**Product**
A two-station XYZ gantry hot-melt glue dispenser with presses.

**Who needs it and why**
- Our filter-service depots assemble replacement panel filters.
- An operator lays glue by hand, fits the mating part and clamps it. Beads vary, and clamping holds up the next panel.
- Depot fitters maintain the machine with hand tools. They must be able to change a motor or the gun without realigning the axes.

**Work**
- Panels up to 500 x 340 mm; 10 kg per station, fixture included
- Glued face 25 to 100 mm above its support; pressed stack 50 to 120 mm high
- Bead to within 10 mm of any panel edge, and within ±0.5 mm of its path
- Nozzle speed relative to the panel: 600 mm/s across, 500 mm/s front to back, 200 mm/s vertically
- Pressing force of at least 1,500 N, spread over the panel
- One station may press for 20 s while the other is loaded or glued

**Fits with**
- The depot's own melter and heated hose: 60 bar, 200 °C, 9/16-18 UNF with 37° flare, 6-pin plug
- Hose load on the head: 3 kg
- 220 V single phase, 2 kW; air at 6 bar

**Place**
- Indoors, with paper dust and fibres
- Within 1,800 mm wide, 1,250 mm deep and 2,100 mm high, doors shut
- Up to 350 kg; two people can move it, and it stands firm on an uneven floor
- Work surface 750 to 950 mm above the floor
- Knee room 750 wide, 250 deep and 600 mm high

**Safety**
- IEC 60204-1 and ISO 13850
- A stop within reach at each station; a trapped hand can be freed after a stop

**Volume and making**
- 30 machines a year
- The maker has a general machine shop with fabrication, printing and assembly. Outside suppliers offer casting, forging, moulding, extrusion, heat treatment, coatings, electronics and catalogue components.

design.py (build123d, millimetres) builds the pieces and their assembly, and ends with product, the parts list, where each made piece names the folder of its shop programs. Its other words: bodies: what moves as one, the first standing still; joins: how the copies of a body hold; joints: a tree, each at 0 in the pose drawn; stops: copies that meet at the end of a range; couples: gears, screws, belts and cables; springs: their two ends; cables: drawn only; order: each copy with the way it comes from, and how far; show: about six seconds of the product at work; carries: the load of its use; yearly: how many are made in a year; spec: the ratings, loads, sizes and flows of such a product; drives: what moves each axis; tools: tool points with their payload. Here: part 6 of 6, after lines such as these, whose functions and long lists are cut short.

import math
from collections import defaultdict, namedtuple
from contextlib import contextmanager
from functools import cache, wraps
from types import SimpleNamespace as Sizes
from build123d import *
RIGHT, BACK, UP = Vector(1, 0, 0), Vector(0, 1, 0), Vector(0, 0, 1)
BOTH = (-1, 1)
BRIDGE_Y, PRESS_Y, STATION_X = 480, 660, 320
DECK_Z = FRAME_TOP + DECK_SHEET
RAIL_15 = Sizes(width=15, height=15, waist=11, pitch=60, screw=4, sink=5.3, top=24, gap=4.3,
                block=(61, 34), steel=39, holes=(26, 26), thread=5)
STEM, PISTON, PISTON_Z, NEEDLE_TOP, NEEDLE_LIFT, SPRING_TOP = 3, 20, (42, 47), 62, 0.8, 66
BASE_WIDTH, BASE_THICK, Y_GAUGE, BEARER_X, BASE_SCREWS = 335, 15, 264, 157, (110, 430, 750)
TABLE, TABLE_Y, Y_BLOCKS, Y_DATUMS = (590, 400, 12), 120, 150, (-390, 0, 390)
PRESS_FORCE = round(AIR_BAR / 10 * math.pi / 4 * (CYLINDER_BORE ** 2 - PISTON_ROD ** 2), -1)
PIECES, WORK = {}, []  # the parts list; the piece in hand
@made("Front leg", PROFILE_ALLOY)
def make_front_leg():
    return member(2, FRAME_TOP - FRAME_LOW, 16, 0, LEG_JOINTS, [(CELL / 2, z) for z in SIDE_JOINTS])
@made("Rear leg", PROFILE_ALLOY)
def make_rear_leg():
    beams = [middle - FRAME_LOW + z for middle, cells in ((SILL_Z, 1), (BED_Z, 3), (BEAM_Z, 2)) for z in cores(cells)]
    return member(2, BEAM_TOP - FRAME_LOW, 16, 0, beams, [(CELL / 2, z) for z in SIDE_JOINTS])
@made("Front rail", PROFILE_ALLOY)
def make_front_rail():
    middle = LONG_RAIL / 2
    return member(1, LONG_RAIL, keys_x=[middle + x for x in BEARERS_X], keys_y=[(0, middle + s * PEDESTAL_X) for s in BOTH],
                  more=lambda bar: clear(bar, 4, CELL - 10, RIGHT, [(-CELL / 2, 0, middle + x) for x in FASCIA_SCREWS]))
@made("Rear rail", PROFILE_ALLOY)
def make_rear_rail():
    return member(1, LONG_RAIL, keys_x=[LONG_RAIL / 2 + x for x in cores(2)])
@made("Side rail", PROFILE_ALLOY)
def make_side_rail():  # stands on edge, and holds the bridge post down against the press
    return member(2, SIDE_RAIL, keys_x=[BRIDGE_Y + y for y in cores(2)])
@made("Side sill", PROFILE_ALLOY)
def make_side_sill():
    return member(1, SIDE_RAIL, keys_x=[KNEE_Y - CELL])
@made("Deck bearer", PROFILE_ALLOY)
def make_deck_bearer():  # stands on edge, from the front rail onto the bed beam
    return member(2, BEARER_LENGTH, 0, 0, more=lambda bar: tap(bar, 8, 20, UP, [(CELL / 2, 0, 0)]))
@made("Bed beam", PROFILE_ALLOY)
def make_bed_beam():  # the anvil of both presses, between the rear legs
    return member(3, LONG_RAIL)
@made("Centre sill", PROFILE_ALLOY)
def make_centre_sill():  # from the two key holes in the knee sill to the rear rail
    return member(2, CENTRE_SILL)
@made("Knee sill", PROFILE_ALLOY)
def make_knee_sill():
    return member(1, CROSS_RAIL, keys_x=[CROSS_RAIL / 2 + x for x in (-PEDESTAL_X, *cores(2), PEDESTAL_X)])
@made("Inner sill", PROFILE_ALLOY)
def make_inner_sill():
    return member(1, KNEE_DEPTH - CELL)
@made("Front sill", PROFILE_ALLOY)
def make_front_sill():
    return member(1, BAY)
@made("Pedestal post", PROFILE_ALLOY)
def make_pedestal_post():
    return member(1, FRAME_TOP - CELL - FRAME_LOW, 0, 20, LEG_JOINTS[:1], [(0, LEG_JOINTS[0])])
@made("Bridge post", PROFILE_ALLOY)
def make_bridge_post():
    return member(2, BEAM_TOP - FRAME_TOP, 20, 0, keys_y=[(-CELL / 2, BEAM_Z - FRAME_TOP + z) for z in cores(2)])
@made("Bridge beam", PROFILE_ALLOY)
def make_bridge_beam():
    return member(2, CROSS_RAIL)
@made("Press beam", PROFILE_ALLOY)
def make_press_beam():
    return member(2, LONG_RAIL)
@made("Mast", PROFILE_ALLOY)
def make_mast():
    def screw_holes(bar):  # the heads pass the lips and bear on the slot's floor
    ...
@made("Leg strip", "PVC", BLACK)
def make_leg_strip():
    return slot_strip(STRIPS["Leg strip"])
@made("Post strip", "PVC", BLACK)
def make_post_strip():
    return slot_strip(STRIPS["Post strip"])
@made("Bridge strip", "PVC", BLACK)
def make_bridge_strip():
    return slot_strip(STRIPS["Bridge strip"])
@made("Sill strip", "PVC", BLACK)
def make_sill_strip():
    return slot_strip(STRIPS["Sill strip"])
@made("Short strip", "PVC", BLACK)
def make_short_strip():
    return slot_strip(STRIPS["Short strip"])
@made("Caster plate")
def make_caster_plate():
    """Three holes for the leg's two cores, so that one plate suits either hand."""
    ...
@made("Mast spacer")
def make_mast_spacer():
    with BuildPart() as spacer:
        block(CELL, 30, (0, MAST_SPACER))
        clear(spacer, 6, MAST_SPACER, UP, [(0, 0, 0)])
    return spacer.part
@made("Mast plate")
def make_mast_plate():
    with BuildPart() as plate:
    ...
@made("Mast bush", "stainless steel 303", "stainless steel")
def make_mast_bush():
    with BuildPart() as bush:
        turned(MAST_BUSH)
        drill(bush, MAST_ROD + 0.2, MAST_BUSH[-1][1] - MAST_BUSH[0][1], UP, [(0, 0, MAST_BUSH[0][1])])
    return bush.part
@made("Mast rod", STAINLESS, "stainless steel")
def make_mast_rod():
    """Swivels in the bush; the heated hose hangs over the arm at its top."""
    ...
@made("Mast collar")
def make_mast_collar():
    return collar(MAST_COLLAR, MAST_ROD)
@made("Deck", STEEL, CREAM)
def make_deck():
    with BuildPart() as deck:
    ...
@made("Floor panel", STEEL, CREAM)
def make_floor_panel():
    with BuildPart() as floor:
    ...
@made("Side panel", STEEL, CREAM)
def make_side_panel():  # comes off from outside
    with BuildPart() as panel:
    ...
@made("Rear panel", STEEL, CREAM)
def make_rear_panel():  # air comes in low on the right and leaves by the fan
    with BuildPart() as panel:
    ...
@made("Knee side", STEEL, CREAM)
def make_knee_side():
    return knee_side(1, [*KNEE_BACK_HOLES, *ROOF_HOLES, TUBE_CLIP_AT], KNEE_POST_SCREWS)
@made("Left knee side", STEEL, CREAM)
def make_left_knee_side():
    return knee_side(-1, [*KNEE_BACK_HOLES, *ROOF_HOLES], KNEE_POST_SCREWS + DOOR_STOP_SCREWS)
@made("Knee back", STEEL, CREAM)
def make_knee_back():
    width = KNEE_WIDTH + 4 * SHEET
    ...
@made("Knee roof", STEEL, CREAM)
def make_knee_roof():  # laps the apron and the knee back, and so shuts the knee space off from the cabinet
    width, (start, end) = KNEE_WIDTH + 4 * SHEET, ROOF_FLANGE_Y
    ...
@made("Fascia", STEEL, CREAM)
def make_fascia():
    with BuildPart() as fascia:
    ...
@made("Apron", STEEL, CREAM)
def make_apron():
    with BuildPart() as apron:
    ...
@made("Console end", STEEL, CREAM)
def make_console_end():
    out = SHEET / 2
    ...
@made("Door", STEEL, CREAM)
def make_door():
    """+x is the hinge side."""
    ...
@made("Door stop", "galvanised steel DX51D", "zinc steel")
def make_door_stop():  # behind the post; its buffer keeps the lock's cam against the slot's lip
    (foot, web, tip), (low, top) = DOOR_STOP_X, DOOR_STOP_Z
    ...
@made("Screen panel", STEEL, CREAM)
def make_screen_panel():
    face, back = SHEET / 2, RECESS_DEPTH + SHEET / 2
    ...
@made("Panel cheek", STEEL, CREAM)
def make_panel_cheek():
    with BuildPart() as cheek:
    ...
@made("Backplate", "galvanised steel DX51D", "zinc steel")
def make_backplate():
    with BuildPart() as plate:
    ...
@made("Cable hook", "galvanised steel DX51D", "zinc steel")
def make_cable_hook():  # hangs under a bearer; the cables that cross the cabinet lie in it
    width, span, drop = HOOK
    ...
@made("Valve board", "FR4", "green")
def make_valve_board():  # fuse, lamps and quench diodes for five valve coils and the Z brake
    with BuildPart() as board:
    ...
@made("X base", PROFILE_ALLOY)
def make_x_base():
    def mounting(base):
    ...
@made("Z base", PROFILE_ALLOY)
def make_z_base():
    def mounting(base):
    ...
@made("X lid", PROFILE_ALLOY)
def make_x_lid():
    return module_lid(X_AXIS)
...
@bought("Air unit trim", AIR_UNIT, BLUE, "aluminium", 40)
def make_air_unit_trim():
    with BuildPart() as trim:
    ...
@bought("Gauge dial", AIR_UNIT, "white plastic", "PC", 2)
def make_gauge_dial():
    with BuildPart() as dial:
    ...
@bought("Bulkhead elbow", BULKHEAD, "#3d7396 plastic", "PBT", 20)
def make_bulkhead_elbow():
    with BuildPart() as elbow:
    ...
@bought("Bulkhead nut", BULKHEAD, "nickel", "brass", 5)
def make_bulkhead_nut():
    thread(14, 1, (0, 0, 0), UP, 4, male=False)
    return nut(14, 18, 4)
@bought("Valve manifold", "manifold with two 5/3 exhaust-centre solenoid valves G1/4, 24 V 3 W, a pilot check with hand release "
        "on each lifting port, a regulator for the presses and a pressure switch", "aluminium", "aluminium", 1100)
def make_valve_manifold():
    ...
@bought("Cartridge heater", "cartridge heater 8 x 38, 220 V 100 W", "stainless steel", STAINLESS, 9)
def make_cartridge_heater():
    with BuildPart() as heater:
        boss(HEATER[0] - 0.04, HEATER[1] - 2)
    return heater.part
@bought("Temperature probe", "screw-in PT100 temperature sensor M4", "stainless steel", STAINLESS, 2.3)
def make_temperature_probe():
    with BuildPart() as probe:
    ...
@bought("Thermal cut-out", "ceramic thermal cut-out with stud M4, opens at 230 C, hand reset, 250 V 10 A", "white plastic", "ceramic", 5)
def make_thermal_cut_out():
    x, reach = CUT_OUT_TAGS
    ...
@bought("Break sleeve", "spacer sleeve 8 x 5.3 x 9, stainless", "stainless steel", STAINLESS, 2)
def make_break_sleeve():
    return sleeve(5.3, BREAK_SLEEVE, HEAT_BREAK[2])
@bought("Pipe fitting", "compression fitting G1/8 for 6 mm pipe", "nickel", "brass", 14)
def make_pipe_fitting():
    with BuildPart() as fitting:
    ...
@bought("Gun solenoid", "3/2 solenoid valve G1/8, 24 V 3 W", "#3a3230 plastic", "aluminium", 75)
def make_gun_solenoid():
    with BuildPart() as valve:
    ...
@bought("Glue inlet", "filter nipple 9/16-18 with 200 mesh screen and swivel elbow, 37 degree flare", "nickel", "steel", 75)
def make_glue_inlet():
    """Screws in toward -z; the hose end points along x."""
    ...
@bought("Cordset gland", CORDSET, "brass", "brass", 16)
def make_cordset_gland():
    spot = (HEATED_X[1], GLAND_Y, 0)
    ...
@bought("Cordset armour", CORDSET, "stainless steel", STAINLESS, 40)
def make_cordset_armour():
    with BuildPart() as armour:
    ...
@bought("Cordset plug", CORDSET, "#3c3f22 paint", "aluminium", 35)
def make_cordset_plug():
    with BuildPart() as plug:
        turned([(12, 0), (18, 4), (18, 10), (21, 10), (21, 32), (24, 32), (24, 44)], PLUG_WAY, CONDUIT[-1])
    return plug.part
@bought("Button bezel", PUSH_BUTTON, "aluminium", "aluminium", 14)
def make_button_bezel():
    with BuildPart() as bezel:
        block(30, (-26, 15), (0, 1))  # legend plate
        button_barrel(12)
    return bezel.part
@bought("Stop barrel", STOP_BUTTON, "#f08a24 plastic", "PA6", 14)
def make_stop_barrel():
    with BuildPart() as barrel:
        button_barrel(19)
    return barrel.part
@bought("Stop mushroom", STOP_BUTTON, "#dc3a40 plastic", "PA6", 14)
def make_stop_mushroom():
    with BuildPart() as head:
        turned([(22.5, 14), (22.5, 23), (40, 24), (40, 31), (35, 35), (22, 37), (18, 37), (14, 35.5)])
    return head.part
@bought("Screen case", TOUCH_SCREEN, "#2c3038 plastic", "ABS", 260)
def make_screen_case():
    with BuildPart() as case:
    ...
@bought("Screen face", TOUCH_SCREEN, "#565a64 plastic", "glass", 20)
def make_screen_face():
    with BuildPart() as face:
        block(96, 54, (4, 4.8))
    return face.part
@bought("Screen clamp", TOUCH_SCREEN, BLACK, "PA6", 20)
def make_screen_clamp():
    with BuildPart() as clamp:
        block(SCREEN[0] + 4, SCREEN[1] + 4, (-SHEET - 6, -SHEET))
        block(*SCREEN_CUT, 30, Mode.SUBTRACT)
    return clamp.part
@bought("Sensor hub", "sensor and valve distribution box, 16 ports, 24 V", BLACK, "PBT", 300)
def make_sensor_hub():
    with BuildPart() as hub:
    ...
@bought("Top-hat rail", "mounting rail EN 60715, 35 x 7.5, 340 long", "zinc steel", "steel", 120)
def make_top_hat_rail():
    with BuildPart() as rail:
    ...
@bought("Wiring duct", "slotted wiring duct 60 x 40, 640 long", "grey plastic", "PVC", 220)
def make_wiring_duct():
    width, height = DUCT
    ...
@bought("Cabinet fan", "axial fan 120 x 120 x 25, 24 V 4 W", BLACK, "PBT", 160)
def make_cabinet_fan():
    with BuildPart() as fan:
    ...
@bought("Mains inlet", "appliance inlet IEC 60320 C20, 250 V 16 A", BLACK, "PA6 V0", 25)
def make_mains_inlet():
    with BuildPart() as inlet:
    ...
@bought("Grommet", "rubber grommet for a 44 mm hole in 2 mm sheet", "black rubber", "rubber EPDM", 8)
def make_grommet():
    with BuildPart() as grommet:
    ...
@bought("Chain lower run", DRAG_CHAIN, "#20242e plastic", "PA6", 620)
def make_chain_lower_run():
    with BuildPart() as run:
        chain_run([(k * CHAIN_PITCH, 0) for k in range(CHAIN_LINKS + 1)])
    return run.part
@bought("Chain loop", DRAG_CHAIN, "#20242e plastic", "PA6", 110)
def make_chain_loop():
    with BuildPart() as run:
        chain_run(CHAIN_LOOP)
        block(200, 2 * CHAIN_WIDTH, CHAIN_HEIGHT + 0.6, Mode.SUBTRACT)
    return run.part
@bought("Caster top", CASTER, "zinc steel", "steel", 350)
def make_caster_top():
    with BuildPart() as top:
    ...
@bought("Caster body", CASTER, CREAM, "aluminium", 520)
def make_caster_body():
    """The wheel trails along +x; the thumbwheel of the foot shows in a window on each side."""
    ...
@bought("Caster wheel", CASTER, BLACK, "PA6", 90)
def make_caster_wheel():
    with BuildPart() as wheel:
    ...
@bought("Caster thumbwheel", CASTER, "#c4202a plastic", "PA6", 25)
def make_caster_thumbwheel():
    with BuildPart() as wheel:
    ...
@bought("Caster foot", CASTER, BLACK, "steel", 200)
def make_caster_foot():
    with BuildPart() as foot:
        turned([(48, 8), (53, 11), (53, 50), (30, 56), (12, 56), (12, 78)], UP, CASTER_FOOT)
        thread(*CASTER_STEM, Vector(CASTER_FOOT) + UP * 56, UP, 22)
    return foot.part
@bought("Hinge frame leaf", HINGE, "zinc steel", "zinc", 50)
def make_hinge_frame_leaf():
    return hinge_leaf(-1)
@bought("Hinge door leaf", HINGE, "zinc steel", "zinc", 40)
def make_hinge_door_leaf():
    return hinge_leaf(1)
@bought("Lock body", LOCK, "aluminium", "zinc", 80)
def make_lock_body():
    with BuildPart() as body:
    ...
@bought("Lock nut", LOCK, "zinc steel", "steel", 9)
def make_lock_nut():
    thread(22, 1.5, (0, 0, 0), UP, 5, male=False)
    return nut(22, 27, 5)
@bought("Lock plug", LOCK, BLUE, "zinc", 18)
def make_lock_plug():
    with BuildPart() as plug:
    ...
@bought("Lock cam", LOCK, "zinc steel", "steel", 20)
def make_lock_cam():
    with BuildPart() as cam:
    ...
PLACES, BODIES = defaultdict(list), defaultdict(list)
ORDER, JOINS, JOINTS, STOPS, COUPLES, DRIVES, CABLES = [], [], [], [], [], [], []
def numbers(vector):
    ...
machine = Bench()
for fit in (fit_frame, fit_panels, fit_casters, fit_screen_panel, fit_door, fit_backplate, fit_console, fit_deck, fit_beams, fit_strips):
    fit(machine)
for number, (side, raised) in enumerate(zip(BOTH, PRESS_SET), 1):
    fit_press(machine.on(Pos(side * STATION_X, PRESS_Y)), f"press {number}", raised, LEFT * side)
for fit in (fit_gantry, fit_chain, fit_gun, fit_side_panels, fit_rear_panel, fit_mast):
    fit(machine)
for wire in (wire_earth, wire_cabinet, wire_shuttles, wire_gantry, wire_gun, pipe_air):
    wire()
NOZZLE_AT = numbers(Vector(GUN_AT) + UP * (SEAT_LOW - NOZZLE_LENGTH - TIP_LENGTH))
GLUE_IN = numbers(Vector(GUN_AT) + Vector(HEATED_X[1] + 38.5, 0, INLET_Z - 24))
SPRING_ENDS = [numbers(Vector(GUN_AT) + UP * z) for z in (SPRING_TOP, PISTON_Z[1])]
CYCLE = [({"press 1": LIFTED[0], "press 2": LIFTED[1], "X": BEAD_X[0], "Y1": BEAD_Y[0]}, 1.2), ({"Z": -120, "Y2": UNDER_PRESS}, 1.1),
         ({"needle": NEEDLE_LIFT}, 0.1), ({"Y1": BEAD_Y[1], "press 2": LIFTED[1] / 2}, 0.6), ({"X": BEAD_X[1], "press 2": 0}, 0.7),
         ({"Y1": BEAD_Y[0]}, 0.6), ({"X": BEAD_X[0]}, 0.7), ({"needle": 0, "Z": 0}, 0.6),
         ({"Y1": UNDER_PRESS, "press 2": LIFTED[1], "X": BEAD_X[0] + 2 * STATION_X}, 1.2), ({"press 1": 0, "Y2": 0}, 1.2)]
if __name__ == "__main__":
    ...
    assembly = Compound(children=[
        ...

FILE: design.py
        *[at * make_screw("Set", 5, 8) for at in PLACES["Set screw M5x8"]],  # Set screw M5x8
        *[at * make_screw("Set", 5, 16) for at in PLACES["Set screw M5x16"]],  # Set screw M5x16
        *[at * make_screw("Set", 6, 6) for at in PLACES["Set screw M6x6"]],  # Set screw M6x6
        *[at * make_screw("Set", 6, 10) for at in PLACES["Set screw M6x10"]],  # Set screw M6x10
    ])

product = {
    "name": "Two-station XYZ gantry hot-melt glue dispenser with presses",
    "yearly": 30,
    "pieces": PIECES,
    "bodies": BODIES,
    "joins": JOINS,
    "joints": JOINTS,
    "stops": STOPS,
    "couples": COUPLES,
    "drives": DRIVES,
    "springs": [{"copy": "Valve spring-1", "from": ["Z", SPRING_ENDS[0]], "to": ["needle", SPRING_ENDS[1]]}],
    "tools": [{"on": "Nozzle tip-1", "at": NOZZLE_AT, "payload_kg": 3},
              *[{"on": f"Table-{n}", "at": [s * STATION_X, TABLE_Y, DECK_Z + BASE_THICK + RAIL_15.top + TABLE[2]], "payload_kg": 10}
                for n, s in enumerate(BOTH, 1)]],
    # 220 V, 16 A: inlet - circuit breaker with earth-leakage trip - filter - contactor - terminal row - four servo drives (2.8 A,
    # 9 A peak), with live and neutral of 1.5 mm2 throughout. The plug is the isolator.
    # 24 V, 6.5 A: power supply - terminal row - controller (and screen), and safety relay - valve board with its fuse; the fan direct.
    # Earth: inlet - earth bar - each drive, power supply, filter, backplate, rear panel, frame and door; each motor by the earth
    # core of its cable. Fixed panels are bonded at their masked screw seats.
    # Drives 1 to 4 run X, Z, Y1 and Y2, each by a motor cable and an encoder cable; the Z motor cable also carries the brake.
    # Either stop button opens both channels of the safety relay. It takes the drives' torque off, and drops the contactor and the
    # valve board: the Z brake bites, the needle shuts, and each press vents its pressing side and rests on the check valve of its
    # lifting side, so that a hand can raise the plate. The yellow button resets the relay through the contactor's mirror contact.
    # The other buttons, screen and Y sensors go to the controller. X and Z sensors, reed switches, pressure switch and valve coils
    # meet in the sensor hub; one multicore takes its signals to the controller, another its coils to the valve board.
    # The melter feeds and earths the gun through its heated hose and the cordset: thermal cut-out - both heaters; the probe apart.
    # Air, 6 bar: rear bulkhead - air unit - manifold - gun solenoid, and through the manifold's regulator to the presses.
    "cables": CABLES,
    "order": ORDER,
    "show": [{"move": move, "seconds": seconds} for move, seconds in CYCLE],
    "carries": [{"on": [f"Table-{n}"], "newtons": PRESS_FORCE + 100} for n in (1, 2)],
    "spec": {"grams": 270000,
             "volts": 220, "watts": 2000, "hot": {"Cartridge heater-1": 200, "Cartridge heater-2": 200},
             "flows": [{"of": "hot-melt glue", "bar": 60, "in": GLUE_IN, "out": numbers(Vector(NOZZLE_AT) + UP),
                        "open": {"needle": NEEDLE_LIFT}, "shut": {"needle": 0}}]},
}
